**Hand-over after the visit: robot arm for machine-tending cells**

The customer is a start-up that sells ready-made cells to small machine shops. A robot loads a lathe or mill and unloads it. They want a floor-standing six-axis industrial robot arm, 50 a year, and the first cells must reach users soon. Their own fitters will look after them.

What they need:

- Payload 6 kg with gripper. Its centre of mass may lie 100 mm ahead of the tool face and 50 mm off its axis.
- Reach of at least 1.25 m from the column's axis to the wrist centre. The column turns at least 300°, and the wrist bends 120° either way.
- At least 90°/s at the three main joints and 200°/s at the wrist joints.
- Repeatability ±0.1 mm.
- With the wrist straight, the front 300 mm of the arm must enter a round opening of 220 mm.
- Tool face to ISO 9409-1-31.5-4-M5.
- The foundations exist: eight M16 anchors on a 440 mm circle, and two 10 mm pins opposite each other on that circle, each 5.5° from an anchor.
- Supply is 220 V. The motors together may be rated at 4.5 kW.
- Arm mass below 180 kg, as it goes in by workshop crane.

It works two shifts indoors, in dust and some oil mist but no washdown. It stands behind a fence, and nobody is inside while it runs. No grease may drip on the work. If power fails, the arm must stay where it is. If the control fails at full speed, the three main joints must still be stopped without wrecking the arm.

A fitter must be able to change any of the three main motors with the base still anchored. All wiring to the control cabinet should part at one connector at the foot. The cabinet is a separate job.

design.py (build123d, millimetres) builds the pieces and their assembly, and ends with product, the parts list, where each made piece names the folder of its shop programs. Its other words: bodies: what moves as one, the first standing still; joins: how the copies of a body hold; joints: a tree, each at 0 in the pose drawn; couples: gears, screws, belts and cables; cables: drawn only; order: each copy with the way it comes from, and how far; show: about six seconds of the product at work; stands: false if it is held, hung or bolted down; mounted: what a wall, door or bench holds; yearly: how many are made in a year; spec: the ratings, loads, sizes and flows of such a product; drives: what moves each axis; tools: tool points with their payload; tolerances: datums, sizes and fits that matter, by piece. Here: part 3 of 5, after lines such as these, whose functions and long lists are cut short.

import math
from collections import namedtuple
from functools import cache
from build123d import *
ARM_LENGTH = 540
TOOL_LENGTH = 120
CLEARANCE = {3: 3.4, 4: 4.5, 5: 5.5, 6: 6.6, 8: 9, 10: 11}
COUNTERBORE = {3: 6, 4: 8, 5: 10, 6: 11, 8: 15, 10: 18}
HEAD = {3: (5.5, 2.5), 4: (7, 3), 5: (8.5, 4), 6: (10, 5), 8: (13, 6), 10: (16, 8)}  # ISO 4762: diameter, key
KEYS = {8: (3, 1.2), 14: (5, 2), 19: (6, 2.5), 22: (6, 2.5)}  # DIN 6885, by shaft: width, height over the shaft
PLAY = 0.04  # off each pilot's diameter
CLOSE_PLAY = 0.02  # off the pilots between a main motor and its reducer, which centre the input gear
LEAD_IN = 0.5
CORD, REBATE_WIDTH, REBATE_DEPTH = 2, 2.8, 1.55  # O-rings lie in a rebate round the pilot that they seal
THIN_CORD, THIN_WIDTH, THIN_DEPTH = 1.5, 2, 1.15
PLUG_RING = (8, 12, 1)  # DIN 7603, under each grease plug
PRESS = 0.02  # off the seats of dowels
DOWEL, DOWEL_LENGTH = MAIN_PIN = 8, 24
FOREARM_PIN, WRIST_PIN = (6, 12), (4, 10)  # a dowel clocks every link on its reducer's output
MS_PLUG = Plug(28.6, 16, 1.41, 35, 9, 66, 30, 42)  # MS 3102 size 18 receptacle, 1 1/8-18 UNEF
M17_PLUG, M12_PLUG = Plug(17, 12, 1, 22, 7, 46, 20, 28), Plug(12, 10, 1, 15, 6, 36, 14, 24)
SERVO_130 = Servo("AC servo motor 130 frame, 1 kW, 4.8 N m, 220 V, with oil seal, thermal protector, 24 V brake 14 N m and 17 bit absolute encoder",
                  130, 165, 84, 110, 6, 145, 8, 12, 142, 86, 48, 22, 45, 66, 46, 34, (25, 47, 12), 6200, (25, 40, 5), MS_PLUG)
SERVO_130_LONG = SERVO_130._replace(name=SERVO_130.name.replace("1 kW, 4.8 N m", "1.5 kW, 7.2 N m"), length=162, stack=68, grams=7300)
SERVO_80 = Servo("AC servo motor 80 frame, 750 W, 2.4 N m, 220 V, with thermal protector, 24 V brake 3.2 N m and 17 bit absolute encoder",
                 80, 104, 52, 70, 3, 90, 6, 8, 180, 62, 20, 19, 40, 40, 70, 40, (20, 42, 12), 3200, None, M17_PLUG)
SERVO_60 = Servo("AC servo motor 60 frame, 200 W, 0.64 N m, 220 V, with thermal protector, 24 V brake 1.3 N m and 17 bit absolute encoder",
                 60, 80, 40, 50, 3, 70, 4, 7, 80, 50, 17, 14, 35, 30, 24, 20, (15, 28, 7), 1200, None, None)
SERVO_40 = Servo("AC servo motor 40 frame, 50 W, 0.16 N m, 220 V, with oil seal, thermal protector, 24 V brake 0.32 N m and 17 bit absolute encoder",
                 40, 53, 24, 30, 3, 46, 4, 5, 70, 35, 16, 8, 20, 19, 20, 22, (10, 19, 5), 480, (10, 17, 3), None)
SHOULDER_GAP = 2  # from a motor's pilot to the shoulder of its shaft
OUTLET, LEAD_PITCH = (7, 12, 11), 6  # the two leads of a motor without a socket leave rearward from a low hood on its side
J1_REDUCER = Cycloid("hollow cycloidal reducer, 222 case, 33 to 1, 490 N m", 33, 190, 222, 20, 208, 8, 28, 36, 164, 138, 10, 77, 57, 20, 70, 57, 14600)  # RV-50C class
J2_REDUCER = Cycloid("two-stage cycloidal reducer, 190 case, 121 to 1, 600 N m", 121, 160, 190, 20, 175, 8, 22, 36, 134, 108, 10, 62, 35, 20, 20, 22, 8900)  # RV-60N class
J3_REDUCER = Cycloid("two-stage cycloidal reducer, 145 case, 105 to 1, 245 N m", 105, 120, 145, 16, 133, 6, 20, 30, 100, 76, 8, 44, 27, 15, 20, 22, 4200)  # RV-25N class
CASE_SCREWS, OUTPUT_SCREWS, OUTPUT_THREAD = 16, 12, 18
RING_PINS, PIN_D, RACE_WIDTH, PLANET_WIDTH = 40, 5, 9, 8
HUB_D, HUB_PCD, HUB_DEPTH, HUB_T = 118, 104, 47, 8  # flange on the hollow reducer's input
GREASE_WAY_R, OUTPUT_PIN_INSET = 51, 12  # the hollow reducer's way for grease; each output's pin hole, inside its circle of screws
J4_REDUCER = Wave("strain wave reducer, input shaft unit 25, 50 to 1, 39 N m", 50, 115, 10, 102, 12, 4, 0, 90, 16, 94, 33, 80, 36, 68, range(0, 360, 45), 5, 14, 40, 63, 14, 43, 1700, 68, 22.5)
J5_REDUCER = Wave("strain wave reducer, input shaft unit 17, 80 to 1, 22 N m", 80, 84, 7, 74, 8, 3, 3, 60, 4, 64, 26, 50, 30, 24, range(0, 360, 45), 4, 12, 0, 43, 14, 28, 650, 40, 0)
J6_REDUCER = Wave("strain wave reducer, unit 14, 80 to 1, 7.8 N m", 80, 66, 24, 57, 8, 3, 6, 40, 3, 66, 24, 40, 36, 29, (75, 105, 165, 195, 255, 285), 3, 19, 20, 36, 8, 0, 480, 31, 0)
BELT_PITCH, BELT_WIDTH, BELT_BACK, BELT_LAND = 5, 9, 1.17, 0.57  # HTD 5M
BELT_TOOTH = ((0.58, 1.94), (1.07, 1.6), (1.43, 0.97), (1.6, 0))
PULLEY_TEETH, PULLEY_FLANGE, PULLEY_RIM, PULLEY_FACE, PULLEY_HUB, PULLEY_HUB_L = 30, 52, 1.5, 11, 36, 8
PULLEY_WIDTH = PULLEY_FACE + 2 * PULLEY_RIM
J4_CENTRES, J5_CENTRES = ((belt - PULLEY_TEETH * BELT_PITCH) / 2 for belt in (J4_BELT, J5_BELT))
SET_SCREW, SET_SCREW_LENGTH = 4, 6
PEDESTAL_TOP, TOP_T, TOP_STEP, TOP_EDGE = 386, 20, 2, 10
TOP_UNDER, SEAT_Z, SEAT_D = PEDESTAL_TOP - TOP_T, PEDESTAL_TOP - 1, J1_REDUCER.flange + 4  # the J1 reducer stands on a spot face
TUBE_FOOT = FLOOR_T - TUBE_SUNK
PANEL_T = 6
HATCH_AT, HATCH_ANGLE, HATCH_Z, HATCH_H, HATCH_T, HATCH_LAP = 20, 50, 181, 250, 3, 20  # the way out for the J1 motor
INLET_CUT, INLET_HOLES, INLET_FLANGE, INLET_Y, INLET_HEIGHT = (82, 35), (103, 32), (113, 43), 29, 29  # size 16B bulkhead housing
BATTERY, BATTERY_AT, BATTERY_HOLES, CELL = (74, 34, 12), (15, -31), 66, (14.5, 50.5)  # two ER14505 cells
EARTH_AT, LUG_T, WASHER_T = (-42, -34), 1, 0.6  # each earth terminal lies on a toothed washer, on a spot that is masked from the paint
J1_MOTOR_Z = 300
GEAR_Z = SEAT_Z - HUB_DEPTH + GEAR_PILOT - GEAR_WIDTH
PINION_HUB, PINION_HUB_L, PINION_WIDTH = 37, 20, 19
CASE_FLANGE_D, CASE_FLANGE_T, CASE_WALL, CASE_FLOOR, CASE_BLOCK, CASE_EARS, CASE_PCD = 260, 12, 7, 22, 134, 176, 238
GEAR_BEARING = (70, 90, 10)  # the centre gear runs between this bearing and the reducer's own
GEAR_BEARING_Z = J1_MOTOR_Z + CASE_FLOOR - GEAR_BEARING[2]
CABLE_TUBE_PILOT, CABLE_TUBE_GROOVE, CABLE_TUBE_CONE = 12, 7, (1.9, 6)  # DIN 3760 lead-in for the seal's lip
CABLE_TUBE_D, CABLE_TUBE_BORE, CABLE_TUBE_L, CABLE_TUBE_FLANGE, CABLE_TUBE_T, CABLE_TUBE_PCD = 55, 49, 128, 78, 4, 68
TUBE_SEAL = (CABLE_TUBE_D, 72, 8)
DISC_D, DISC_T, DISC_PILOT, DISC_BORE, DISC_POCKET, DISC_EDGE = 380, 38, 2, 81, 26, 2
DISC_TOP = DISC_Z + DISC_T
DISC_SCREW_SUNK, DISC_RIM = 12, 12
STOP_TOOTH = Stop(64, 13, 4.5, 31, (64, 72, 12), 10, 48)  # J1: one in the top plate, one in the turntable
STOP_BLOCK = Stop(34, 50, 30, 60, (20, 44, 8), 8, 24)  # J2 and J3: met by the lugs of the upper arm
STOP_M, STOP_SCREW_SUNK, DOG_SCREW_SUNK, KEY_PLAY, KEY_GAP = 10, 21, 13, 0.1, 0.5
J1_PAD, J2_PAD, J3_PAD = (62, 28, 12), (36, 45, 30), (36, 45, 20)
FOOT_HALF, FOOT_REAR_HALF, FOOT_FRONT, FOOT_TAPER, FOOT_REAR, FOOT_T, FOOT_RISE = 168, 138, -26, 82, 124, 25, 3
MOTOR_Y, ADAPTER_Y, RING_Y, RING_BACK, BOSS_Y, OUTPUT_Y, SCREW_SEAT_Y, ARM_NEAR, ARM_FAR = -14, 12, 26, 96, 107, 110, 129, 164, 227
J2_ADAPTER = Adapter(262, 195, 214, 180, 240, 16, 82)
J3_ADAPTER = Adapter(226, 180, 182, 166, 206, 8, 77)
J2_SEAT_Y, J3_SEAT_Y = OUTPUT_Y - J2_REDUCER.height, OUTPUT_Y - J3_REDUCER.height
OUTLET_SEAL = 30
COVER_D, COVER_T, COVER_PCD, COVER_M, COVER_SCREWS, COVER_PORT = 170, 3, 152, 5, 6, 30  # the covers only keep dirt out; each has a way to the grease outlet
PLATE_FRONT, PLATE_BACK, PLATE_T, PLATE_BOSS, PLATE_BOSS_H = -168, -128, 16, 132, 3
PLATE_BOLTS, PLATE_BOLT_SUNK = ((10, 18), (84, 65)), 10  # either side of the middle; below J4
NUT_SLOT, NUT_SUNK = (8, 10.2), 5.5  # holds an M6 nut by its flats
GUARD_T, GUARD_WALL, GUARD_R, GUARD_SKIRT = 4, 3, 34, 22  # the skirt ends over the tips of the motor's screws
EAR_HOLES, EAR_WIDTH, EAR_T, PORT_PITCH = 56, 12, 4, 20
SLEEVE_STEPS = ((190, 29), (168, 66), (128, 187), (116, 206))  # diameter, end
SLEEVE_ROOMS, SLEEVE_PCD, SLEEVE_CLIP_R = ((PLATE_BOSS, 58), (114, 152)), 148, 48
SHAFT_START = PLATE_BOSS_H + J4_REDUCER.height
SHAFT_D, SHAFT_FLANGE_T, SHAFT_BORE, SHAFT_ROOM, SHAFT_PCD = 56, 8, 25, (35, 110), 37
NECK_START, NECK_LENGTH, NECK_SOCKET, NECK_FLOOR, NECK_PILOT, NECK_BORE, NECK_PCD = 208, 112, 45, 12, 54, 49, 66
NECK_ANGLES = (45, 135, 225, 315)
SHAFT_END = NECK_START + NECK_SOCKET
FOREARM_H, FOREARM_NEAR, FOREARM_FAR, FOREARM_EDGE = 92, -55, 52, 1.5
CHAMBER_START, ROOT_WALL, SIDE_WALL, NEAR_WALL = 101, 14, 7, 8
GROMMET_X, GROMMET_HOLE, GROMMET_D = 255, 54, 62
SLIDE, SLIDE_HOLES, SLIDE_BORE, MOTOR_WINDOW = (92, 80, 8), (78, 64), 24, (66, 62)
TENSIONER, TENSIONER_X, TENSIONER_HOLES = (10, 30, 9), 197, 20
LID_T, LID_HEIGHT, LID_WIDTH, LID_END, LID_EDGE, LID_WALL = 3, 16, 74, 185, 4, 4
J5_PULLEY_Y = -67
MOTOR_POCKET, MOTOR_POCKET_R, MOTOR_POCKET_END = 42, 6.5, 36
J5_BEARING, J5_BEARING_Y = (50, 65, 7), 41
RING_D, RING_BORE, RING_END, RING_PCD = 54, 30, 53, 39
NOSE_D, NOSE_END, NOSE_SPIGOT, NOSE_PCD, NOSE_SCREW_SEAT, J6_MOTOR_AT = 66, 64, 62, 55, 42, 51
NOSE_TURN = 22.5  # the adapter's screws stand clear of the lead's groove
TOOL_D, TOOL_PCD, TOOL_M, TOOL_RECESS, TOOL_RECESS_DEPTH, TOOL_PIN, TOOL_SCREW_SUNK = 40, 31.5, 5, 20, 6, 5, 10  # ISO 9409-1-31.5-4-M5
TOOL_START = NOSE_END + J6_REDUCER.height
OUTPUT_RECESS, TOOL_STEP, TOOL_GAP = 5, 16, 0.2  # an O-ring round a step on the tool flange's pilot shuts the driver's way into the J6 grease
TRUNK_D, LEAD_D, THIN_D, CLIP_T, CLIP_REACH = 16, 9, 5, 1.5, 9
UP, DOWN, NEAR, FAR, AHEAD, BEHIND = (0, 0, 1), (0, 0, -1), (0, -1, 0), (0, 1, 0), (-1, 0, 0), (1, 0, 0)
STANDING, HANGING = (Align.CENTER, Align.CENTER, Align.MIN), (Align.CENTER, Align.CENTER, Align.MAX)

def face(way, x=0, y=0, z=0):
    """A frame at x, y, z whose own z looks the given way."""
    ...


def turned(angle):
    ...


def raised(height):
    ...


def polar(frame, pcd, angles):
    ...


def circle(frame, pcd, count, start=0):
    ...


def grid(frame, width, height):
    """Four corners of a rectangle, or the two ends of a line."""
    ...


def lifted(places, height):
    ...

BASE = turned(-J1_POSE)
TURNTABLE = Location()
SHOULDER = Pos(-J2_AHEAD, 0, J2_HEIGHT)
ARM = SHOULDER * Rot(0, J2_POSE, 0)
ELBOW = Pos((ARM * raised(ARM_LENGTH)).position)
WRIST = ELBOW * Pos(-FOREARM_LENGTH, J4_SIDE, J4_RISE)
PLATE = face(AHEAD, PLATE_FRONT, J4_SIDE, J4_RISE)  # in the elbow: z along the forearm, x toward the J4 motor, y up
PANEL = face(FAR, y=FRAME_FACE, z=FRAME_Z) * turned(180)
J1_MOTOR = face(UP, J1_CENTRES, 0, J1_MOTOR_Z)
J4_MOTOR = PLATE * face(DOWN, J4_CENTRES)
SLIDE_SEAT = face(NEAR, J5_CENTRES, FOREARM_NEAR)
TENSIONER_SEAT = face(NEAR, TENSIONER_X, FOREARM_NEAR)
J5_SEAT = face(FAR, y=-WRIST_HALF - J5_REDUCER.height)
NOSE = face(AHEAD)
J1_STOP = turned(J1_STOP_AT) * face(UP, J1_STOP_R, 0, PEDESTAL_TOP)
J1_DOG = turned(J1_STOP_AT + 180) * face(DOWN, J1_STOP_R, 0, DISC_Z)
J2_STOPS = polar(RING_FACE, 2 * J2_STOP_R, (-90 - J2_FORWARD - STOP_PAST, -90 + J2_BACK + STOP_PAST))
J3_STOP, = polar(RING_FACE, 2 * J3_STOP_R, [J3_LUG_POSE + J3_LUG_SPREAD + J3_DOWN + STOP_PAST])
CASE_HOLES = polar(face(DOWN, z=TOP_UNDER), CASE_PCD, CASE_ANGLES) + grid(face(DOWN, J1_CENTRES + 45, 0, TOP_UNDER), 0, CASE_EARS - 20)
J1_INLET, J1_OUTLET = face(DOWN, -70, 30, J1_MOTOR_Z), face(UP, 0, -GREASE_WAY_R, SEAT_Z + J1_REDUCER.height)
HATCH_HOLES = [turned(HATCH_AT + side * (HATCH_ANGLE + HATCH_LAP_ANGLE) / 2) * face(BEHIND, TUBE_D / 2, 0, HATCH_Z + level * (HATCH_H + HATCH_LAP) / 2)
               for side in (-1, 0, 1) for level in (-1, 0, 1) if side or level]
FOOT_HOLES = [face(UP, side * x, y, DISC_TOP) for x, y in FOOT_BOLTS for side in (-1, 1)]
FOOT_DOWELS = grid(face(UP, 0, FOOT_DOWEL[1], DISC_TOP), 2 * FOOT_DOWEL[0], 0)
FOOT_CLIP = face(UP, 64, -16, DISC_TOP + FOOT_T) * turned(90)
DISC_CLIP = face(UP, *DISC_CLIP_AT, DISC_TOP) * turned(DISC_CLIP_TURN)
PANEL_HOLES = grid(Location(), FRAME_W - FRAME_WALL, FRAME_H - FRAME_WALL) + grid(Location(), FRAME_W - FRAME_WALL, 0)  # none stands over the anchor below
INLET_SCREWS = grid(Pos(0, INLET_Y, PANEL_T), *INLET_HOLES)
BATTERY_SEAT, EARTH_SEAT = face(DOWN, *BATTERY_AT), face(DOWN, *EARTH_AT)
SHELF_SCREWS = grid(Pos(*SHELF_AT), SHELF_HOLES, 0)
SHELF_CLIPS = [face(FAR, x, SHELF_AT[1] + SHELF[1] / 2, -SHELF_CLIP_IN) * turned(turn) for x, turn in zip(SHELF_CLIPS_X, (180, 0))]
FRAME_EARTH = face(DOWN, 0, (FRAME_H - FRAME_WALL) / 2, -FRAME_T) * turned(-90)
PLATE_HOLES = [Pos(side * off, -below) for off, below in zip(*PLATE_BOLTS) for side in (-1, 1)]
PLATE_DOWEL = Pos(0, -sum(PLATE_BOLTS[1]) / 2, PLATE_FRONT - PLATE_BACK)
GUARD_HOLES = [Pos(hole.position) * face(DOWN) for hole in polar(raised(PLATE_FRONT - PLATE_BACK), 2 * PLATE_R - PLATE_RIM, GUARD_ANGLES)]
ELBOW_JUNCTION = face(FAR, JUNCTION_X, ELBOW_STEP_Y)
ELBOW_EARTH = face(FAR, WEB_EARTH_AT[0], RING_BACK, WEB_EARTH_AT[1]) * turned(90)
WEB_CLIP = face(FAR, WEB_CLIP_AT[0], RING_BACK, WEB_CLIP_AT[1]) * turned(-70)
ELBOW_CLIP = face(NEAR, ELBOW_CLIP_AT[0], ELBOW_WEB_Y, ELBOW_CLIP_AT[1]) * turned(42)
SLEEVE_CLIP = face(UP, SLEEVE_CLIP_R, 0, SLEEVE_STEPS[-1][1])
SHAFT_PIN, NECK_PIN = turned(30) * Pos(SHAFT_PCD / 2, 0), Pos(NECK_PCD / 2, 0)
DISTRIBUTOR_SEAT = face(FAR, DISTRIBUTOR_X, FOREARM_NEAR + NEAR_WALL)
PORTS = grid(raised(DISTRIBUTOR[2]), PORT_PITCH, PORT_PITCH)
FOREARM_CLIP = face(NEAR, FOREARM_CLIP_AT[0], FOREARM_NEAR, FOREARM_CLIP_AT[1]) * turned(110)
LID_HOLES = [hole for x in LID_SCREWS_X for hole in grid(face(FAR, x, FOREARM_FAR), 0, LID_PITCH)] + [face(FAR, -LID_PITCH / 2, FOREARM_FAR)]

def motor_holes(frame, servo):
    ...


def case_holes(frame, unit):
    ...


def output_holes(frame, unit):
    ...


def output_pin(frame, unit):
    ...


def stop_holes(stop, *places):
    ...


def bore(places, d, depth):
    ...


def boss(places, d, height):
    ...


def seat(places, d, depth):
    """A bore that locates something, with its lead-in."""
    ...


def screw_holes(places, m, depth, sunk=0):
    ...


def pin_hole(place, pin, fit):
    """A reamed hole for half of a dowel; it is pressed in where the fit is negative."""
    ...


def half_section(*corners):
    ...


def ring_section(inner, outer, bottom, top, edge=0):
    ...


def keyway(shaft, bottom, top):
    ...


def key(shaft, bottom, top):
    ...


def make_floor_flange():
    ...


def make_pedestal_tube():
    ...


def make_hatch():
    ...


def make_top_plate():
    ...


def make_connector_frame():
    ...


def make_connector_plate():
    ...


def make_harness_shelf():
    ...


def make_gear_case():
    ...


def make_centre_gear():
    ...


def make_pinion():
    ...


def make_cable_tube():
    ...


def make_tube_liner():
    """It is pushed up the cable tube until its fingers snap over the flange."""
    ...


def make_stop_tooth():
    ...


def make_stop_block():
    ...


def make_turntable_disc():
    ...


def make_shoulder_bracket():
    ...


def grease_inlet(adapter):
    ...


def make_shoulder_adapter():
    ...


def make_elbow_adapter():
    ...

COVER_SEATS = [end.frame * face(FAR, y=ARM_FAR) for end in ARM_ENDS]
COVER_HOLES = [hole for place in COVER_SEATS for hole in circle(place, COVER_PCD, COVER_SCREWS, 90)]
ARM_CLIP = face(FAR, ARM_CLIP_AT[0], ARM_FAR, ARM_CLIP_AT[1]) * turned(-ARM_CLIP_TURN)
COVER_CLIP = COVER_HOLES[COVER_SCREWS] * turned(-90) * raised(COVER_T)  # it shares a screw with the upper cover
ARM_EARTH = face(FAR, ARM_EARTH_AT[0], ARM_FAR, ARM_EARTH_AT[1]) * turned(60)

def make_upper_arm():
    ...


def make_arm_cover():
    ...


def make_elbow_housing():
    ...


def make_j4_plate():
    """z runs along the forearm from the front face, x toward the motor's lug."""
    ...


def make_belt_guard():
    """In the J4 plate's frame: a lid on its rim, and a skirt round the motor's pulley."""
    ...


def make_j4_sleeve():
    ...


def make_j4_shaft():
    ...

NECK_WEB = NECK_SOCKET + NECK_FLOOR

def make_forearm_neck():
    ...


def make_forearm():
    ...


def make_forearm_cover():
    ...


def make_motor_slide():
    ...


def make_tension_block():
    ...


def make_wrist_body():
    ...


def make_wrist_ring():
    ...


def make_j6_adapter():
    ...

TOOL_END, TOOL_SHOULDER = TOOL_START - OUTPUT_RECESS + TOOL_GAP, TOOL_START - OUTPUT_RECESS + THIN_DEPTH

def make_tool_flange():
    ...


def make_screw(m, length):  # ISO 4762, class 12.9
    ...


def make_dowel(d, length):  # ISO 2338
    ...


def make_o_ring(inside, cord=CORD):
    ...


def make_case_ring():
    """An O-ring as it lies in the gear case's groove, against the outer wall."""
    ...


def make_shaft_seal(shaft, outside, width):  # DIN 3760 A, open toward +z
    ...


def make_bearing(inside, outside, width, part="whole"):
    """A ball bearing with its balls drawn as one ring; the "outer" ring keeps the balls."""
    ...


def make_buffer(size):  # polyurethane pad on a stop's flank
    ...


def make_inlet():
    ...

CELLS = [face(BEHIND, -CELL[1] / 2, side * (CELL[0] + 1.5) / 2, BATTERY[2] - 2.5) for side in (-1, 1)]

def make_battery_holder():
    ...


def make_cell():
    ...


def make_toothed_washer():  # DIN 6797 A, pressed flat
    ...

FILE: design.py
def make_earth_lug():
    with BuildPart() as lug:
        Cylinder(5, LUG_T, align=STANDING)
        Box(5, 14, LUG_T, align=(Align.CENTER, Align.MAX, Align.MIN))
        with Locations((0, -11, 2.2)):
            Cylinder(2.1, 6, rotation=(90, 0, 0))
        screw_holes(raised(LUG_T), 5, LUG_T)
    return lug.part


def make_plug(kind, bent=False):
    """A round plug, from the mouth of its coupling nut; an angled one leaves toward +x."""
    r = kind.d / 2
    with BuildPart() as plug:
        revolve(ring_section(0, kind.d, 0, kind.bend - r + 4, LEAD_IN), Axis.Z)
        if bent:
            boss(Location(), 0.8 * kind.d, kind.bend)
            with Locations((0, 0, kind.bend)):
                Sphere(0.8 * r + 0.5)
            boss(face(BEHIND, z=kind.bend), 0.8 * kind.d - 2, 0.7 * kind.nose)
            boss(face(BEHIND, z=kind.bend), r + 1, kind.nose)
        else:
            gland, boot = 0.66 * kind.length, 0.8 * kind.length
            revolve(half_section((0, 0), (0.8 * r, 0), (0.8 * r, gland), (0.9 * r, gland), (0.9 * r, boot, LEAD_IN), (0.6 * r, boot + 1), (0.45 * r, kind.length), (0, kind.length)), Axis.Z)
        bore(face(DOWN), kind.socket, kind.grip)
    return plug.part


def plugged(socket, kind):
    return socket * raised(kind.height - kind.grip)


# Servo motors: the flange seats on z = 0, the shaft points up, sockets and leads face +x
def stator_d(servo):
    return round(0.88 * servo.side)


def stack_top(servo):
    return -servo.bearing[2] - 4 - 0.09 * servo.side


def brake_floor(servo):
    return servo.bearing[2] + 2 - servo.length


def shaft_shoulder(servo):
    return servo.pilot_h + SHOULDER_GAP


def sockets(servo):
    """Power and brake on the frame, the encoder on the cap; the 80 frame has them all in the first."""
    return face(BEHIND, servo.side / 2, 0, 30 - servo.length), face(BEHIND, servo.cap / 2, 0, -servo.length - servo.cap_h / 2)


def lead_outlet(servo):
    return face(DOWN, (servo.side + OUTLET[0]) / 2, 0, -servo.length / 2)


def oil_seal(frame, servo):
    return frame * raised(servo.pilot_h - servo.seal[2])


def make_motor_frame(servo):
    inside, outside, width = servo.bearing
    with BuildPart() as frame:
        with BuildSketch():
            Rectangle(servo.side, servo.side)
            Circle(servo.corners / 2, mode=Mode.INTERSECT)
        extrude(amount=-servo.length)
        with BuildSketch(Plane.XY.offset(-servo.flange)):  # flutes for the screws
            with GridLocations(servo.flat + servo.side, servo.flat + servo.side, 2, 2):
                RectangleRounded(servo.side, servo.side, servo.side / 14)
        extrude(amount=-servo.length, mode=Mode.SUBTRACT)
        with BuildSketch(Plane.XY.offset(brake_floor(servo) + servo.brake)):  # joint of the brake housing
            Rectangle(2 * servo.side, 2 * servo.side)
            Rectangle(servo.side - 2, servo.side - 2, mode=Mode.SUBTRACT)
        extrude(amount=1.5, mode=Mode.SUBTRACT)
        revolve(half_section((0, 0), ((servo.pilot - CLOSE_PLAY) / 2, 0), ((servo.pilot - CLOSE_PLAY) / 2, servo.pilot_h, LEAD_IN), (0, servo.pilot_h)), Axis.Z)
        bore(raised(-width - 2), stator_d(servo), servo.length - 2 * width - 4)
        bore(raised(-1), outside, servo.length - 2)
        bore(raised(servo.pilot_h), inside + 0.4, 2 * servo.length)
        bore(motor_holes(Location(), servo), CLEARANCE[servo.m], servo.flange)
        if servo.seal:
            bore(raised(servo.pilot_h), *servo.seal[1:])
        if servo.plug:
            with Locations(sockets(servo)[0]):
                Box(servo.plug.d + 1, servo.plug.d + 1, 3, align=STANDING)
            boss(sockets(servo)[0], servo.plug.socket, servo.plug.height)
        else:
            with Locations(lead_outlet(servo)):
                Box(*OUTLET, align=HANGING)
    return frame.part


def make_stator(servo):
    top, ends, outer, inner = stack_top(servo), 0.09 * servo.side, stator_d(servo) / 2, servo.rotor / 2 + 0.5
    with BuildPart() as stator:
        revolve(ring_section(2 * inner, 2 * outer, top - servo.stack, top), Axis.Z)
        revolve(ring_section(2 * inner + 3, 1.8 * outer, top - servo.stack - ends, top + ends, ends / 3), Axis.Z)  # winding heads
    return stator.part


def make_rotor(servo):
    top, brake_z = stack_top(servo), brake_floor(servo) + 0.7 * servo.brake
    with BuildPart() as rotor:
        revolve(half_section((0, 0), (servo.shaft / 2 - 0.01, 0), (servo.shaft / 2 - 0.01, servo.shaft_l, LEAD_IN), (0, servo.shaft_l)), Axis.Z)
        boss(face(DOWN, z=shaft_shoulder(servo)), servo.bearing[0] - PLAY, shaft_shoulder(servo) + servo.length + 4)
        boss(face(DOWN, z=top), servo.rotor, servo.stack)  # magnets
        boss(raised(brake_z), 0.65 * servo.side, 0.1 * servo.brake)  # brake disc
        boss(face(DOWN, z=-servo.length - 3), 0.4 * servo.cap, 1)  # code disc
        key(servo.shaft, shaft_shoulder(servo) + 2, servo.shaft_l - 1)
        if servo in END_SCREW:
            bore(raised(servo.shaft_l), END_SCREW[servo], 2.5 * END_SCREW[servo])
    return rotor.part


END_SCREW = {SERVO_130: 6, SERVO_130_LONG: 6, SERVO_40: 3}


def make_brake(servo):
    floor = brake_floor(servo)
    with BuildPart() as brake:
        revolve(ring_section(servo.bearing[0] + 3, 0.8 * servo.side, floor, floor + servo.brake, LEAD_IN), Axis.Z)
        bore(raised(floor + 0.8 * servo.brake + 0.2), 0.65 * servo.side + 1, 0.1 * servo.brake + 0.4)  # gap of the released disc
    return brake.part


def make_encoder(servo):
    with BuildPart() as encoder:
        boss(circle(face(DOWN, z=-servo.length), 0.6 * servo.cap, 3), 0.08 * servo.cap, 5)
        boss(face(DOWN, z=-servo.length - 5), 0.76 * servo.cap, 1.6)  # board
        with Locations(face(DOWN, z=-servo.length - 6.6)):
            Box(0.2 * servo.cap, 0.2 * servo.cap, 1.5, align=STANDING)
            with Locations((0.26 * servo.cap, 0)):
                Box(0.12 * servo.cap, 0.3 * servo.cap, 4, align=STANDING)
    return encoder.part


def make_motor_cap(servo):
    with BuildPart() as cap:
        with BuildSketch(Plane.XY.offset(-servo.length)):
            Rectangle(servo.cap, servo.cap)
            chamfer(vertices(), 0.22 * servo.cap)
        extrude(amount=3 - servo.cap_h)
        with Locations(face(DOWN, z=3 - servo.length - servo.cap_h)):
            Cone(0.46 * servo.cap, 0.46 * servo.cap - 2, 3, align=STANDING)
        bore(raised(-servo.length), 0.82 * servo.cap, servo.cap_h - 3.5)
        if servo.plug is MS_PLUG:
            heads = circle(face(DOWN, z=3 - servo.length - servo.cap_h), 1.0 * servo.cap, 4, 45)  # its screws
            boss(heads, HEAD[4][0], 4)
            bore(lifted(heads, 4), HEAD[4][1], 2)
            boss(sockets(servo)[1], MS_PLUG.socket, MS_PLUG.height)
    return cap.part


def motor_bearings(frame, servo):
    return frame * raised(-servo.bearing[2] - 1), frame * raised(1 - servo.length)


# Cycloidal reducers: the case flange seats on z = 0, the output looks up; lobes and teeth are left undrawn
def case_bore(unit):
    return 2 * (unit.race + RACE_WIDTH + 1)


def disc_room(unit):
    return RACE_WIDTH + 2 - unit.rear, unit.height - RACE_WIDTH - 15


def make_cycloid_case(unit):
    bottom, top = disc_room(unit)
    with BuildPart() as case:
        revolve(ring_section(case_bore(unit), unit.body - CLOSE_PLAY, -unit.rear, unit.height - 5, LEAD_IN), Axis.Z)
        revolve(ring_section(unit.body - 2, unit.flange, 0, unit.flange_t), Axis.Z)
        bore(raised(unit.height), cycloid_seal(unit)[1], 13)
        boss(circle(raised(bottom), case_bore(unit) - 1, RING_PINS), PIN_D, top - bottom)
        screw_holes(case_holes(raised(unit.flange_t), unit), unit.m, unit.flange_t)
    return case.part


def cycloid_seal(unit):
    return unit.output, unit.output + 14, 7


def make_carrier(unit):
    bottom, top = disc_room(unit)
    with BuildPart() as carrier:
        revolve(ring_section(unit.bore, 2 * unit.race - PLAY, -unit.rear, bottom - 0.5), Axis.Z)
        revolve(ring_section(unit.bore, 2 * unit.race - PLAY, top + 0.5, unit.height - 1), Axis.Z)
        revolve(ring_section(unit.bore, unit.output - PLAY, unit.height - 13.5, unit.height, LEAD_IN), Axis.Z)
        boss(circle(raised(bottom - 1), 2 * unit.cranks, 3, 60), unit.crank + 2, top - bottom + 2)  # posts
        bore(circle(raised(top + 3), 2 * unit.cranks, 3), unit.crank, unit.height + unit.rear)
        bore(output_holes(raised(unit.height), unit), unit.out_m, OUTPUT_THREAD)
        pin_hole(output_pin(raised(unit.height), unit), MAIN_PIN, PRESS)
        if unit is J1_REDUCER:
            bore(Pos(0, -GREASE_WAY_R, unit.height), 8, unit.height + unit.rear)
            bore(circle(raised(unit.height), CABLE_TUBE_PCD, 3), 4, 8)
            bore(face(DOWN, z=-unit.rear), unit.pinion + 0.1, 8)
            bore(raised(8 - unit.rear), unit.pinion + 6.1, 5.1)  # seat of the input's bearing
    return carrier.part


def disc_width(unit):
    bottom, top = disc_room(unit)
    return (top - bottom - 0.5) / 2


def make_cycloid_disc(unit):
    with BuildPart() as disc:
        revolve(ring_section(unit.bore + 4, case_bore(unit) - PIN_D - 1.6, 0, disc_width(unit)), Axis.Z)
        bore(circle(face(DOWN), 2 * unit.cranks, 3), unit.crank + 5, disc_width(unit))
        bore(circle(face(DOWN), 2 * unit.cranks, 3, 60), unit.crank + 7, disc_width(unit))
        if unit is J1_REDUCER:
            bore(circle(face(DOWN), 2 * GREASE_WAY_R, 6, 30), 12, disc_width(unit))
    return disc.part


def make_crankshaft(unit):
    bottom, top = disc_room(unit)
    with BuildPart() as crank:
        boss(raised(-unit.rear - 1), unit.crank, top + unit.rear + 3.5)
        boss(raised(bottom), unit.crank + 5, top - bottom)  # eccentrics in their needles
        boss(face(DOWN, z=-unit.rear - 1), 2 * unit.cranks - unit.pinion - 0.6, PLANET_WIDTH)  # spur gear
    return crank.part


def input_floor(unit):
    """Where the motor's face lies below the reducer's seat."""
    return MOTOR_Y - OUTPUT_Y + unit.height


INPUT_SCREW_SEAT = SERVO_130.shaft_l + 9


def make_input_gear(unit):
    with BuildPart() as gear:
        if unit is J1_REDUCER:
            revolve(ring_section(unit.bore + 2, unit.pinion, -HUB_DEPTH, 7.95 - unit.rear), Axis.Z)
            revolve(ring_section(unit.bore + 2, unit.pinion + 6, 2.95 - unit.rear, 7.95 - unit.rear), Axis.Z)
            revolve(ring_section(unit.bore + 2, HUB_D - PLAY, -HUB_DEPTH, HUB_T - HUB_DEPTH, LEAD_IN), Axis.Z)
            bore(circle(face(DOWN, z=-HUB_DEPTH), HUB_PCD, 6), 5, HUB_T)
        else:
            floor = input_floor(unit)
            start, end = floor + shaft_shoulder(SERVO_130), floor + SERVO_130.shaft_l + 0.5
            revolve(half_section((0, start), (18, start, LEAD_IN), (18, end + 6, 3), (unit.pinion / 2, end + 6), (unit.pinion / 2, -unit.rear - 1, LEAD_IN), (0, -unit.rear - 1)), Axis.Z)
            seat(face(DOWN, z=start), SERVO_130.shaft, end - start)
            keyway(SERVO_130.shaft, start, end)
            screw_holes(raised(-unit.rear), 6, -floor, -unit.rear - floor - INPUT_SCREW_SEAT)
    return gear.part


def cycloid_bearings(frame, unit):
    return frame * raised(1 - unit.rear), frame * raised(disc_room(unit)[1] + 1)


def cycloid_discs(frame, unit):
    return [frame * raised(disc_room(unit)[0] + k * (disc_width(unit) + 0.5)) for k in (0, 1)]


def make_main_bearing(unit):
    return make_bearing(2 * unit.race, case_bore(unit), RACE_WIDTH)


# Strain wave units: the flange's rear face is z = 0, the output looks up; teeth are left undrawn
def spline_z(unit):
    return 4 - unit.rear_h


def roller_place(unit):
    return unit.output / 2 + 0.2, (unit.height - unit.out_t + unit.top) / 2


ROLLER = 2.4


def roller_section(unit, size):
    r, z = roller_place(unit)
    return half_section((r - size, z), (r, z - size), (r + size, z), (r, z + size))


def make_wave_housing(unit):
    with BuildPart() as housing:
        revolve(half_section((0, -unit.rear_h), ((unit.rear - PLAY) / 2, -unit.rear_h, LEAD_IN), ((unit.rear - PLAY) / 2, 0), (0, 0)), Axis.Z)
        revolve(ring_section(0, unit.flange, 0, unit.flange_t, LEAD_IN), Axis.Z)
        revolve(ring_section(0, unit.body - PLAY, 1, unit.top, LEAD_IN), Axis.Z)
        bore(raised(unit.top), unit.cup + 0.4, unit.top - spline_z(unit) + 0.5)  # circular spline
        bore(raised(unit.top), unit.cup + 3, unit.top - spline_z(unit) - 7)
        bore(raised(unit.top), unit.output + 0.8, unit.top - unit.height + unit.out_t + 0.5)
        revolve(roller_section(unit, ROLLER), Axis.Z, mode=Mode.SUBTRACT)
        bore(face(DOWN, z=-unit.rear_h), wave_hub(unit) + 0.06, 5)
        screw_holes(case_holes(raised(unit.flange_t), unit), unit.m, unit.flange_t)
        if unit.sunk:
            bore(case_holes(face(DOWN) if unit is J5_REDUCER else raised(unit.flange_t), unit), COUNTERBORE[unit.m], unit.sunk)
    return housing.part


def wave_hub(unit):
    return unit.shaft + (2 if unit.shaft_l else 8)


def make_crossed_rollers(unit):
    with BuildPart() as rollers:
        revolve(roller_section(unit, ROLLER), Axis.Z)
    return rollers.part


def make_wave_output(unit):
    floor, pin = unit.height - unit.out_t, FOREARM_PIN if unit is J4_REDUCER else WRIST_PIN
    with BuildPart() as output:
        revolve(ring_section(0, unit.output - PLAY, floor, unit.height, LEAD_IN), Axis.Z)
        revolve(ring_section(unit.cup - 2, unit.cup, spline_z(unit), floor + 1), Axis.Z)  # flexspline
        revolve(roller_section(unit, ROLLER + 0.05), Axis.Z, mode=Mode.SUBTRACT)
        bore(output_holes(raised(unit.height), unit), unit.out_m, 1.8 * unit.out_m + 2)
        seat(output_pin(raised(unit.height), unit), pin[0] + PRESS, pin[1] / 2 + KEY_GAP)
        if unit.pilot:
            seat(raised(unit.height), unit.pilot, OUTPUT_RECESS)
        if not unit.shaft_l:
            bore(raised(unit.height), 7, unit.out_t)
    return output.part


WAVE_SCREW_SEAT = J6_MOTOR_AT + SERVO_40.shaft_l + 3 - NOSE_END

def make_wave_generator(unit):
    with BuildPart() as generator:
        boss(raised(spline_z(unit)), unit.cup - 2.4, 6)  # cam in its flexible bearing
        if unit.shaft_l:
            boss(face(DOWN, z=spline_z(unit)), wave_hub(unit), spline_z(unit) + unit.rear_h + 1)
            revolve(half_section((0, -unit.shaft_l), (unit.shaft / 2 - 0.01, -unit.shaft_l, LEAD_IN), (unit.shaft / 2 - 0.01, -unit.rear_h), (0, -unit.rear_h)), Axis.Z)
            key(unit.shaft, 1 - unit.shaft_l, -unit.rear_h - 4)
        else:
            start, end = J6_MOTOR_AT + shaft_shoulder(SERVO_40) - NOSE_END, WAVE_SCREW_SEAT - 2.5
            boss(raised(start), wave_hub(unit), WAVE_SCREW_SEAT - start)
            seat(face(DOWN, z=start), unit.shaft, end - start)
            keyway(unit.shaft, start, end)
            screw_holes(raised(WAVE_SCREW_SEAT), 3, 3)
    return generator.part


# Belt drives
PULLEY_R = PULLEY_TEETH * BELT_PITCH / (2 * math.pi)
PULLEY_SCREW_Z = PULLEY_WIDTH + PULLEY_HUB_L / 2


@cache
def make_pulley(shaft, flanged=True):
    """The motor's pulley guides the belt; the reducer's has no flanges, so that a slack belt slides off it."""
    tip_r, rim = PULLEY_R - BELT_LAND, PULLEY_RIM * flanged
    with BuildPart() as pulley:
        with BuildSketch(Plane.XY.offset(rim)):
            Circle(tip_r)
            with PolarLocations(tip_r, PULLEY_TEETH):
                SlotOverall(4.4, 3.3, mode=Mode.SUBTRACT)
        extrude(amount=PULLEY_WIDTH - 2 * rim)
        if flanged:
            boss([Location(), raised(PULLEY_RIM + PULLEY_FACE)], PULLEY_FLANGE, PULLEY_RIM)
        revolve(half_section((0, PULLEY_WIDTH), (PULLEY_HUB / 2, PULLEY_WIDTH), (PULLEY_HUB / 2, PULLEY_WIDTH + PULLEY_HUB_L, 1), (0, PULLEY_WIDTH + PULLEY_HUB_L)), Axis.Z)
        seat(face(DOWN), shaft, PULLEY_WIDTH + PULLEY_HUB_L)
        keyway(shaft, 0, PULLEY_WIDTH + PULLEY_HUB_L)
        bore(face(BEHIND, PULLEY_HUB / 2, 0, PULLEY_SCREW_Z), SET_SCREW, PULLEY_HUB / 2)
    return pulley.part


def on_key(frame, shaft, z):
    """The place of a set screw that bears on the key."""
    return frame * face(BEHIND, shaft / 2 + KEYS[shaft][1] + SET_SCREW_LENGTH, 0, z)


def make_belt(length):
    centres, wrap = (length - PULLEY_TEETH * BELT_PITCH) / 2, math.pi * PULLEY_R

    def along(s, depth):
        half, s = divmod(s, centres + wrap)
        r, angle = PULLEY_R - BELT_LAND - depth, max(s - centres, 0) / PULLEY_R
        x, y = min(s, centres) + r * math.sin(angle), r * math.cos(angle)
        return (centres - x, -y) if half else (x, y)

    tooth = [(-u, depth) for u, depth in BELT_TOOTH[::-1]] + list(BELT_TOOTH)
    with BuildPart() as belt:
        with BuildSketch(Plane.XY.offset((PULLEY_WIDTH - BELT_WIDTH) / 2)):
            with Locations((centres / 2, 0)):
                SlotCenterToCenter(centres, 2 * (PULLEY_R + BELT_BACK))
            Polygon(*[along((k + 0.5) * BELT_PITCH + u, depth) for k in range(length // BELT_PITCH) for u, depth in tooth][::-1], align=None, mode=Mode.SUBTRACT)
        extrude(amount=BELT_WIDTH)
    return belt.part


# ================================================================ Places of the drives
J1_SEAT = raised(SEAT_Z)
J2_SEAT, J3_SEAT = SHOULDER * face(FAR, y=J2_SEAT_Y), ELBOW * face(FAR, y=J3_SEAT_Y)
J2_OUTPUT, J3_OUTPUT = ARM * face(FAR, y=J2_SEAT_Y), ARM * raised(ARM_LENGTH) * face(FAR, y=J3_SEAT_Y)
J2_MOTOR, J3_MOTOR = SHOULDER * face(FAR, y=MOTOR_Y), ELBOW * face(FAR, y=MOTOR_Y)
J1_FRAME, J3_FRAME = BIG_MOTORS = BASE * J1_MOTOR * turned(90), J3_MOTOR * turned(90)
PINION = BASE * J1_MOTOR
BIG_ROTORS = PINION, J3_MOTOR
J4 = ELBOW * PLATE
J4_SEAT = J4 * raised(PLATE_BOSS_H)
J4_BELT_PLANE = J4 * face(DOWN, z=-PLATE_T - 1.5)
J4_ROTOR, J4_FRAME = ELBOW * J4_MOTOR, ELBOW * J4_MOTOR * turned(90)
J4_PULLEYS = J4_BELT_PLANE, J4_BELT_PLANE * Pos(J4_CENTRES, 0)
NECK = J4 * raised(NECK_START)
J5 = WRIST * J5_SEAT
J5_FRAME = WRIST * SLIDE_SEAT
J5_ROTOR = J5_FRAME * turned(90)
J5_BELT_PLANE = WRIST * face(NEAR, y=J5_PULLEY_Y)
J5_PULLEYS = J5_BELT_PLANE, J5_BELT_PLANE * Pos(J5_CENTRES, 0) * turned(90)
FAR_CHEEK = WRIST * face(FAR)
J6 = WRIST * NOSE
J6_SEAT, J6_FRAME = J6 * raised(NOSE_END), J6 * raised(J6_MOTOR_AT) * turned(180)
CONNECTORS = BASE * PANEL
STOP_TEETH, STOP_BLOCKS = (BASE * J1_STOP, J1_DOG), (SHOULDER * J2_STOPS[0], SHOULDER * J2_STOPS[1], ELBOW * J3_STOP)


def on_flank(place, stop, side, pad):
    return place * Pos(0, side * stop.width / 2) * turned(side * stop.bevel) * face((0, side, 0), z=stop.height - LEAD_IN - pad[1] / 2)


J1_BUFFERS = [on_flank(STOP_TEETH[0], STOP_TOOTH, side, J1_PAD) for side in (1, -1)]
J2_BUFFERS = [on_flank(block, STOP_BLOCK, side, J2_PAD) for block, side in zip(STOP_BLOCKS, (1, -1))]
J3_BUFFERS = [on_flank(STOP_BLOCKS[2], STOP_BLOCK, side, J3_PAD) for side in (1, -1)]
ANGLED_PLUGS = [plugged(motor * socket, MS_PLUG) * turned(turn) for motor, turns in ((J1_FRAME, (180, 180)), (J3_FRAME, (-90, -135))) for socket, turn in zip(sockets(SERVO_130), turns)]
STRAIGHT_PLUGS = [plugged(J2_MOTOR * socket, MS_PLUG) for socket in sockets(SERVO_130_LONG)]
J4_PLUG = plugged(J4_FRAME * sockets(SERVO_80)[0], M17_PLUG) * turned(-90)
WRIST_PLUGS = [plugged(WRIST * DISTRIBUTOR_SEAT * port, M12_PLUG) for port in PORTS]  # power and encoder of J6, then of J5
TRUNK_CLIPS = DISC_CLIP, ARM * ARM_CLIP, ELBOW * WEB_CLIP, ARM * COVER_CLIP, CONNECTORS * SHELF_CLIPS[0]
J2_LEAD_CLIPS = CONNECTORS * SHELF_CLIPS[1], FOOT_CLIP
COVERS = [ARM * place for place in COVER_SEATS]
LEAD_CLIPS = J4 * SLEEVE_CLIP, WRIST * FOREARM_CLIP
EARTHS = CONNECTORS * EARTH_SEAT, ELBOW * ELBOW_EARTH, CONNECTORS * FRAME_EARTH, ARM * ARM_EARTH
GROMMET = WRIST * face(NEAR, GROMMET_X, FOREARM_NEAR)
JUNCTIONS = ELBOW * ELBOW_JUNCTION, WRIST * DISTRIBUTOR_SEAT
DOWELS = *FOOT_DOWELS, J4 * PLATE_DOWEL
OUTPUT_DOWELS = [output_pin(frame * raised(unit.height), unit) for frame, unit in ((J1_SEAT, J1_REDUCER), (J2_OUTPUT, J2_REDUCER), (J3_OUTPUT, J3_REDUCER))]
FOREARM_DOWELS = output_pin(J4 * raised(SHAFT_START), J4_REDUCER), J4 * SHAFT_PIN * face(DOWN, z=SHAFT_END), NECK * NECK_PIN * face(DOWN, z=NECK_LENGTH)
WRIST_DOWELS = output_pin(J5 * raised(J5_REDUCER.height), J5_REDUCER), output_pin(J6 * raised(TOOL_START), J6_REDUCER)
IN_REBATE = raised(-REBATE_DEPTH / 2)
GREASE_PORTS = [BASE * J1_INLET, J1_OUTLET, J2_MOTOR * grease_inlet(J2_ADAPTER), ARM * face(FAR, y=SCREW_SEAT_Y),
                J3_MOTOR * grease_inlet(J3_ADAPTER), ARM * face(FAR, y=SCREW_SEAT_Y, z=ARM_LENGTH)]  # inlet and outlet of J1, J2 and J3
GREASE_PLUGS = lifted(GREASE_PORTS, PLUG_RING[2])
J4_NUTS = [J4_ROTOR * Pos(hole.position) for hole in motor_holes(raised(PLATE_T - NUT_SUNK), SERVO_80)]

Screws = namedtuple("Screws", "body m length places")
SCREWS = {
    "Panel screw": Screws("pedestal", 5, 12, [CONNECTORS * hole for hole in lifted(PANEL_HOLES, PANEL_T)]),
    "Hatch screw": Screws("pedestal", 5, 8, [BASE * hole for hole in lifted(HATCH_HOLES, HATCH_T)]),
    "Inlet screw": Screws("pedestal", 4, 10, [CONNECTORS * hole for hole in lifted(INLET_SCREWS, 4)]),
    "Battery screw": Screws("pedestal", 3, 8, grid(CONNECTORS * BATTERY_SEAT * raised(3), BATTERY_HOLES, 0)),
    "Shelf screw": Screws("pedestal", 5, 16, [CONNECTORS * hole for hole in lifted(SHELF_SCREWS, PANEL_T)]),
    "Shelf clip screw": Screws("pedestal", 5, 12, [CONNECTORS * clip for clip in lifted(SHELF_CLIPS, CLIP_T)]),
    "Earth screw": Screws("pedestal", 5, 8, [EARTHS[0] * raised(LUG_T + WASHER_T)]),
    "Pedestal earth screw": Screws("pedestal", 5, 10, [EARTHS[2] * raised(LUG_T + WASHER_T)]),
    "J1 case screw": Screws("pedestal", 8, 30, case_holes(BASE * J1_SEAT * raised(J1_REDUCER.flange_t), J1_REDUCER)),
    "Centre gear screw": Screws("J1 input", 5, 16, circle(BASE * face(DOWN, z=GEAR_Z), HUB_PCD, 6)),
    "Gear case screw": Screws("pedestal", 8, 25, [BASE * hole for hole in lifted(CASE_HOLES, CASE_FLANGE_T)]),
    "J1 motor screw": Screws("pedestal", 8, 25, motor_holes(BASE * J1_MOTOR * face(DOWN, z=-SERVO_130.flange), SERVO_130)),
    "J1 grease plug": Screws("pedestal", 8, 10, GREASE_PLUGS[:1]),
    "J1 stop screw": Screws("pedestal", STOP_M, 20, stop_holes(STOP_TOOTH, STOP_TEETH[0] * face(DOWN, z=-TOP_T))),
    "J1 outlet plug": Screws("turntable", 8, 10, GREASE_PLUGS[1:2]),
    "Cable tube screw": Screws("turntable", 4, 10, circle(J1_SEAT * raised(J1_REDUCER.height + CABLE_TUBE_T), CABLE_TUBE_PCD, 3)),
    "J1 dog screw": Screws("turntable", STOP_M, 25, stop_holes(STOP_TOOTH, J1_DOG * face(DOWN, z=DOG_SCREW_SUNK - DISC_T))),
    "Disc screw": Screws("turntable", 10, 40, output_holes(raised(DISC_TOP - DISC_SCREW_SUNK), J1_REDUCER)),
    "Foot screw": Screws("turntable", 10, 45, lifted(FOOT_HOLES, FOOT_T)),
    "Foot clip screw": Screws("turntable", 5, 12, lifted([FOOT_CLIP, DISC_CLIP], CLIP_T)),
    "J2 case screw": Screws("turntable", 8, 35, case_holes(J2_SEAT * raised(J2_REDUCER.flange_t), J2_REDUCER)),
    "J2 stop screw": Screws("turntable", STOP_M, 70, lifted(stop_holes(STOP_BLOCK, *STOP_BLOCKS[:2]), STOP_BLOCK.height - STOP_SCREW_SUNK)),
    "J2 adapter screw": Screws("turntable", 8, 30, circle(SHOULDER * face(NEAR, y=ADAPTER_Y), J2_ADAPTER.pcd, J2_ADAPTER.count, 180 / J2_ADAPTER.count)),
    "J2 motor screw": Screws("turntable", 8, 25, motor_holes(J2_MOTOR * face(DOWN, z=-SERVO_130.flange), SERVO_130)),
    "J2 grease plug": Screws("turntable", 8, 10, GREASE_PLUGS[2:3]),
    "J2 gear screw": Screws("J2 rotor", 6, 20, [J2_MOTOR * raised(INPUT_SCREW_SEAT)]),
    "J2 output screw": Screws("upper arm", 10, 35, output_holes(ARM * face(FAR, y=SCREW_SEAT_Y), J2_REDUCER)),
    "J3 output screw": Screws("upper arm", 8, 35, output_holes(ARM * face(FAR, y=SCREW_SEAT_Y, z=ARM_LENGTH), J3_REDUCER)),
    "Arm grease plug": Screws("upper arm", 8, 10, GREASE_PLUGS[3::2]),
    "Arm cover screw": Screws("upper arm", COVER_M, 12, [ARM * hole for k, hole in enumerate(lifted(COVER_HOLES, COVER_T)) if k != COVER_SCREWS]),
    "Arm clip screw": Screws("upper arm", 5, 12, lifted([ARM * ARM_CLIP, ARM * COVER_CLIP], CLIP_T)),
    "Arm earth screw": Screws("upper arm", 5, 10, [EARTHS[3] * raised(LUG_T + WASHER_T)]),
    "J3 case screw": Screws("elbow", 6, 30, case_holes(J3_SEAT * raised(J3_REDUCER.flange_t), J3_REDUCER)),
    "J3 stop screw": Screws("elbow", STOP_M, 70, lifted(stop_holes(STOP_BLOCK, STOP_BLOCKS[2]), STOP_BLOCK.height - STOP_SCREW_SUNK)),
    "J3 adapter screw": Screws("elbow", 8, 30, circle(ELBOW * face(NEAR, y=ADAPTER_Y), J3_ADAPTER.pcd, J3_ADAPTER.count, 180 / J3_ADAPTER.count)),
    "J3 motor screw": Screws("elbow", 8, 25, motor_holes(J3_MOTOR * face(DOWN, z=-SERVO_130.flange), SERVO_130)),
    "J3 grease plug": Screws("elbow", 8, 10, GREASE_PLUGS[4:5]),
    "J3 gear screw": Screws("J3 rotor", 6, 20, [J3_MOTOR * raised(INPUT_SCREW_SEAT)]),
    "Elbow junction screw": Screws("elbow", 4, 12, grid(JUNCTIONS[0] * raised(EAR_T), 0, EAR_HOLES)),
    "Elbow clip screw": Screws("elbow", 5, 12, lifted([ELBOW * ELBOW_CLIP, LEAD_CLIPS[0], TRUNK_CLIPS[2]], CLIP_T)),
    "Elbow earth screw": Screws("elbow", 5, 10, [EARTHS[1] * raised(LUG_T + WASHER_T)]),
    "J4 plate screw": Screws("elbow", 10, 50, [J4 * hole for hole in lifted(PLATE_HOLES, -PLATE_BOLT_SUNK)]),
    "J4 case screw": Screws("elbow", 4, 20, case_holes(J4_SEAT * raised(J4_REDUCER.flange_t), J4_REDUCER)),
    "J4 sleeve screw": Screws("elbow", 8, 80, circle(J4 * raised(SLEEVE_STEPS[1][1]), SLEEVE_PCD, 6)),
    "J4 motor screw": Screws("elbow", 6, 25, motor_holes(J4_ROTOR * face(DOWN, z=-SERVO_80.flange), SERVO_80)),
    "Guard screw": Screws("elbow", 4, 12, [J4 * hole for hole in lifted(GUARD_HOLES, GUARD_T)]),
    "J4 shaft screw": Screws("forearm", 5, 16, output_holes(J4 * raised(SHAFT_START + SHAFT_FLANGE_T), J4_REDUCER)),
    "Neck screw": Screws("forearm", 6, 25, circle(NECK * raised(NECK_WEB), SHAFT_PCD, 6)),
    "Forearm screw": Screws("forearm", 8, 30, polar(NECK * raised(NECK_LENGTH + ROOT_WALL), NECK_PCD, NECK_ANGLES)),
    "J5 case screw": Screws("forearm", 3, 12, case_holes(J5 * face(DOWN, z=J5_REDUCER.sunk), J5_REDUCER)),
    "J5 motor screw": Screws("forearm", 4, 12, motor_holes(J5_FRAME * face(DOWN, z=-SERVO_60.flange), SERVO_60)),
    "Slide screw": Screws("forearm", 4, 16, grid(J5_FRAME * raised(SLIDE[2]), *SLIDE_HOLES)),
    "Tension block screw": Screws("forearm", 4, 16, grid(WRIST * TENSIONER_SEAT * raised(TENSIONER[2]), 0, TENSIONER_HOLES)),
    "Tension screw": Screws("forearm", 4, 25, [WRIST * TENSIONER_SEAT * face(BEHIND, TENSIONER[0] / 2, 0, SLIDE[2] / 2)]),
    "Forearm junction screw": Screws("forearm", 4, 12, grid(JUNCTIONS[1] * raised(EAR_T), 0, EAR_HOLES)),
    "Forearm clip screw": Screws("forearm", 5, 12, [LEAD_CLIPS[1] * raised(CLIP_T)]),
    "Forearm cover screw": Screws("forearm", 3, 10, [WRIST * hole for hole in lifted(LID_HOLES, LID_T)]),
    "J5 output screw": Screws("wrist", 4, 12, output_holes(WRIST * face(FAR, y=-MOTOR_POCKET / 2 - 5), J5_REDUCER)),
    "Wrist ring screw": Screws("wrist", 3, 16, circle(FAR_CHEEK * raised(J5_BEARING_Y), RING_PCD, 4, 45)),
    "J6 motor screw": Screws("wrist", 4, 10, motor_holes(J6_FRAME * face(DOWN, z=-SERVO_40.flange), SERVO_40)),
    "J6 adapter screw": Screws("wrist", 3, 20, circle(J6 * raised(NOSE_SCREW_SEAT), NOSE_PCD, 4, NOSE_TURN)),
    "J6 case screw": Screws("wrist", 3, 25, case_holes(J6_SEAT * turned(NOSE_TURN) * raised(J6_REDUCER.flange_t - J6_REDUCER.sunk), J6_REDUCER)),
    "J6 generator screw": Screws("J6 rotor", 3, 10, [J6_SEAT * raised(WAVE_SCREW_SEAT)]),
    "Tool flange screw": Screws("tool flange", 3, 16, output_holes(J6 * raised(TOOL_LENGTH - TOOL_SCREW_SUNK), J6_REDUCER)),
}
SET_SCREWS = (on_key(PINION, SERVO_130.shaft, shaft_shoulder(SERVO_130) + PINION_HUB_L / 2), on_key(J4_PULLEYS[0], J4_REDUCER.shaft, PULLEY_SCREW_Z),
              on_key(J4_PULLEYS[1], SERVO_80.shaft, PULLEY_SCREW_Z), *[on_key(pulley, J5_REDUCER.shaft, PULLEY_SCREW_Z) for pulley in J5_PULLEYS])

Rings = namedtuple("Rings", "inside cord places")
O_RINGS = {
    "J1 case O-ring": Rings(J1_REDUCER.body, CORD, [BASE * J1_SEAT * IN_REBATE]),
    "Case O-ring": Rings(J2_REDUCER.body, CORD, [J2_SEAT * IN_REBATE]),
    "J3 case O-ring": Rings(J3_REDUCER.body, CORD, [J3_SEAT * IN_REBATE]),
    "Motor O-ring": Rings(SERVO_130.pilot, CORD, [motor * face(DOWN) * IN_REBATE for motor in (J1_FRAME, J2_MOTOR, J3_FRAME)]),
    "J2 adapter O-ring": Rings(J2_ADAPTER.spigot, CORD, [SHOULDER * face(NEAR, y=RING_Y) * IN_REBATE]),
    "J3 adapter O-ring": Rings(J3_ADAPTER.spigot, CORD, [ELBOW * face(NEAR, y=RING_Y) * IN_REBATE]),
    "Output O-ring": Rings(OUTLET_SEAL + 1.6, CORD, [ARM * face(NEAR, y=OUTPUT_Y, z=z) * IN_REBATE for z in (0, ARM_LENGTH)]),
    "J6 O-ring": Rings(J6_REDUCER.rear, THIN_CORD, [J6_SEAT * raised(-THIN_DEPTH / 2)]),
    "J6 motor O-ring": Rings(SERVO_40.pilot, THIN_CORD, [J6_FRAME * raised(THIN_DEPTH / 2)]),
    "Tool flange O-ring": Rings(TOOL_STEP, THIN_CORD, [J6 * raised(TOOL_SHOULDER - THIN_DEPTH / 2)]),
    "Cable tube O-ring": Rings(54, THIN_CORD, [J1_SEAT * raised(J1_REDUCER.height - CABLE_TUBE_GROOVE + THIN_WIDTH / 2)]),
}


def many(places, piece):
    return [place * piece for place in places]


def screws(name):
    return many(SCREWS[name].places, make_screw(SCREWS[name].m, SCREWS[name].length))


def dowels(places, pin):
    return many(lifted(places, -pin[1] / 2), make_dowel(*pin))


def o_rings(name):
    return many(O_RINGS[name].places, make_o_ring(O_RINGS[name].inside, O_RINGS[name].cord))


if __name__ == "__main__":
    assembly = Compound(children=[
        BASE * make_floor_flange(),  # Floor flange-1
        BASE * raised(TUBE_FOOT) * make_pedestal_tube(),  # Pedestal tube-1
        BASE * make_top_plate(),  # Top plate-1
        BASE * make_hatch(),  # Hatch-1
        CONNECTORS * make_connector_frame(),  # Connector frame-1
        CONNECTORS * make_connector_plate(),  # Connector plate-1
        CONNECTORS * make_harness_shelf(),  # Harness shelf-1
        CONNECTORS * Pos(0, INLET_Y, PANEL_T) * make_inlet(),  # Base connector-1
        CONNECTORS * BATTERY_SEAT * make_battery_holder(),  # Cell holder-1
        *many([CONNECTORS * BATTERY_SEAT * cell for cell in CELLS], make_cell()),  # Encoder cell
        *many(lifted(EARTHS, WASHER_T), make_earth_lug()),  # Earth terminal
        *many(EARTHS, make_toothed_washer()),  # Toothed washer
        BASE * make_gear_case(),  # Gear case-1
        BASE * make_case_ring(),  # Gear case O-ring-1
        BASE * raised(J1_MOTOR_Z) * make_shaft_seal(*TUBE_SEAL),  # Cable tube seal-1
        BASE * raised(GEAR_Z) * make_centre_gear(),  # Centre gear-1
        BASE * raised(GEAR_BEARING_Z) * make_bearing(*GEAR_BEARING, "outer"),  # Gear bearing outer ring-1
        BASE * raised(GEAR_BEARING_Z) * make_bearing(*GEAR_BEARING, "inner"),  # Gear bearing inner ring-1
        PINION * raised(shaft_shoulder(SERVO_130)) * make_pinion(),  # Pinion-1
        J1_SEAT * raised(J1_REDUCER.height) * make_cable_tube(),  # Cable tube-1
        J1_SEAT * raised(J1_REDUCER.height) * make_tube_liner(),  # Tube liner-1
        TURNTABLE * make_turntable_disc(),  # Turntable disc-1
        TURNTABLE * make_shoulder_bracket(),  # Shoulder bracket-1
        J2_MOTOR * make_shoulder_adapter(),  # Shoulder adapter-1
        ARM * make_upper_arm(),  # Upper arm-1
        *many(COVERS, make_arm_cover()),  # Arm cover
        ELBOW * make_elbow_housing(),  # Elbow housing-1
        J3_MOTOR * make_elbow_adapter(),  # Elbow adapter-1
        J4 * make_j4_plate(),  # J4 plate-1
        J4 * make_belt_guard(),  # Belt guard-1
        J4 * make_j4_sleeve(),  # J4 sleeve-1
        J4 * make_j4_shaft(),  # J4 shaft-1
        NECK * make_forearm_neck(),  # Forearm neck-1
        WRIST * make_forearm(),  # Forearm-1
        WRIST * make_forearm_cover(),  # Forearm cover-1
        J5_FRAME * make_motor_slide(),  # Motor slide-1
        WRIST * TENSIONER_SEAT * make_tension_block(),  # Tension block-1
        WRIST * make_wrist_body(),  # Wrist body-1
        FAR_CHEEK * make_wrist_ring(),  # Wrist ring-1
        J6 * make_j6_adapter(),  # J6 adapter-1
        J6 * make_tool_flange(),  # Tool flange-1
        *many(STOP_TEETH, make_stop_tooth()),  # Stop tooth
        *many(STOP_BLOCKS, make_stop_block()),  # Stop block
        *many(J1_BUFFERS, make_buffer(J1_PAD)),  # J1 stop buffer
        *many(J2_BUFFERS, make_buffer(J2_PAD)),  # J2 stop buffer
        *many(J3_BUFFERS, make_buffer(J3_PAD)),  # J3 stop buffer
        *many(BIG_MOTORS, make_motor_frame(SERVO_130)),  # Main motor frame
        *many(BIG_MOTORS, make_stator(SERVO_130)),  # Main motor stator
        *many(BIG_ROTORS, make_rotor(SERVO_130)),  # Main motor rotor
        *many(BIG_MOTORS, make_brake(SERVO_130)),  # Main motor brake
        *many(BIG_MOTORS, make_encoder(SERVO_130)),  # Main motor encoder board
        *many(BIG_MOTORS, make_motor_cap(SERVO_130)),  # Main motor cap
        *many([place for motor in BIG_MOTORS for place in motor_bearings(motor, SERVO_130)], make_bearing(*SERVO_130.bearing)),  # Main motor bearing
        *many([oil_seal(motor, SERVO_130) for motor in BIG_MOTORS], make_shaft_seal(*SERVO_130.seal)),  # Main motor shaft seal
        J2_MOTOR * make_motor_frame(SERVO_130_LONG),  # J2 motor frame-1
        J2_MOTOR * make_stator(SERVO_130_LONG),  # J2 motor stator-1
        J2_MOTOR * make_rotor(SERVO_130_LONG),  # J2 motor rotor-1
        J2_MOTOR * make_brake(SERVO_130_LONG),  # J2 motor brake-1
        J2_MOTOR * make_encoder(SERVO_130_LONG),  # J2 motor encoder board-1
        J2_MOTOR * make_motor_cap(SERVO_130_LONG),  # J2 motor cap-1
        *many(motor_bearings(J2_MOTOR, SERVO_130_LONG), make_bearing(*SERVO_130_LONG.bearing)),  # J2 motor bearing
        oil_seal(J2_MOTOR, SERVO_130_LONG) * make_shaft_seal(*SERVO_130_LONG.seal),  # J2 motor shaft seal-1
        J4_FRAME * make_motor_frame(SERVO_80),  # J4 motor frame-1
        J4_FRAME * make_stator(SERVO_80),  # J4 motor stator-1
        J4_ROTOR * make_rotor(SERVO_80),  # J4 motor rotor-1
        J4_FRAME * make_brake(SERVO_80),  # J4 motor brake-1
        J4_FRAME * make_encoder(SERVO_80),  # J4 motor encoder board-1
        J4_FRAME * make_motor_cap(SERVO_80),  # J4 motor cap-1
        *many(motor_bearings(J4_FRAME, SERVO_80), make_bearing(*SERVO_80.bearing)),  # J4 motor bearing
        J5_FRAME * make_motor_frame(SERVO_60),  # J5 motor frame-1
        J5_FRAME * make_stator(SERVO_60),  # J5 motor stator-1
        J5_ROTOR * make_rotor(SERVO_60),  # J5 motor rotor-1
        J5_FRAME * make_brake(SERVO_60),  # J5 motor brake-1
        J5_FRAME * make_encoder(SERVO_60),  # J5 motor encoder board-1
        J5_FRAME * make_motor_cap(SERVO_60),  # J5 motor cap-1
        *many(motor_bearings(J5_FRAME, SERVO_60), make_bearing(*SERVO_60.bearing)),  # J5 motor bearing
        J6_FRAME * make_motor_frame(SERVO_40),  # J6 motor frame-1

        J6_FRAME * make_stator(SERVO_40),  # J6 motor stator-1
        J6_FRAME * make_rotor(SERVO_40),  # J6 motor rotor-1
        J6_FRAME * make_brake(SERVO_40),  # J6 motor brake-1
        J6_FRAME * make_encoder(SERVO_40),  # J6 motor encoder board-1
        J6_FRAME * make_motor_cap(SERVO_40),  # J6 motor cap-1
        *many(motor_bearings(J6_FRAME, SERVO_40), make_bearing(*SERVO_40.bearing)),  # J6 motor bearing
        oil_seal(J6_FRAME, SERVO_40) * make_shaft_seal(*SERVO_40.seal),  # J6 motor shaft seal-1
        BASE * J1_SEAT * make_cycloid_case(J1_REDUCER),  # J1 reducer case-1
        *many(cycloid_bearings(BASE * J1_SEAT, J1_REDUCER), make_main_bearing(J1_REDUCER)),  # J1 reducer main bearing
        BASE * J1_SEAT * face(DOWN, z=J1_REDUCER.height - 6) * make_shaft_seal(*cycloid_seal(J1_REDUCER)),  # J1 reducer seal-1
        J1_SEAT * make_carrier(J1_REDUCER),  # J1 reducer output-1
        *many(cycloid_discs(J1_SEAT, J1_REDUCER), make_cycloid_disc(J1_REDUCER)),  # J1 reducer cycloid disc
        *many(circle(J1_SEAT, 2 * J1_REDUCER.cranks, 3), make_crankshaft(J1_REDUCER)),  # J1 reducer crankshaft
        BASE * J1_SEAT * make_input_gear(J1_REDUCER),  # J1 reducer input gear-1
        J2_SEAT * make_cycloid_case(J2_REDUCER),  # J2 reducer case-1
        *many(cycloid_bearings(J2_SEAT, J2_REDUCER), make_main_bearing(J2_REDUCER)),  # J2 reducer main bearing
        J2_SEAT * face(DOWN, z=J2_REDUCER.height - 6) * make_shaft_seal(*cycloid_seal(J2_REDUCER)),  # J2 reducer seal-1
        J2_OUTPUT * make_carrier(J2_REDUCER),  # J2 reducer output-1
        *many(cycloid_discs(J2_OUTPUT, J2_REDUCER), make_cycloid_disc(J2_REDUCER)),  # J2 reducer cycloid disc
        *many(circle(J2_OUTPUT, 2 * J2_REDUCER.cranks, 3), make_crankshaft(J2_REDUCER)),  # J2 reducer crankshaft
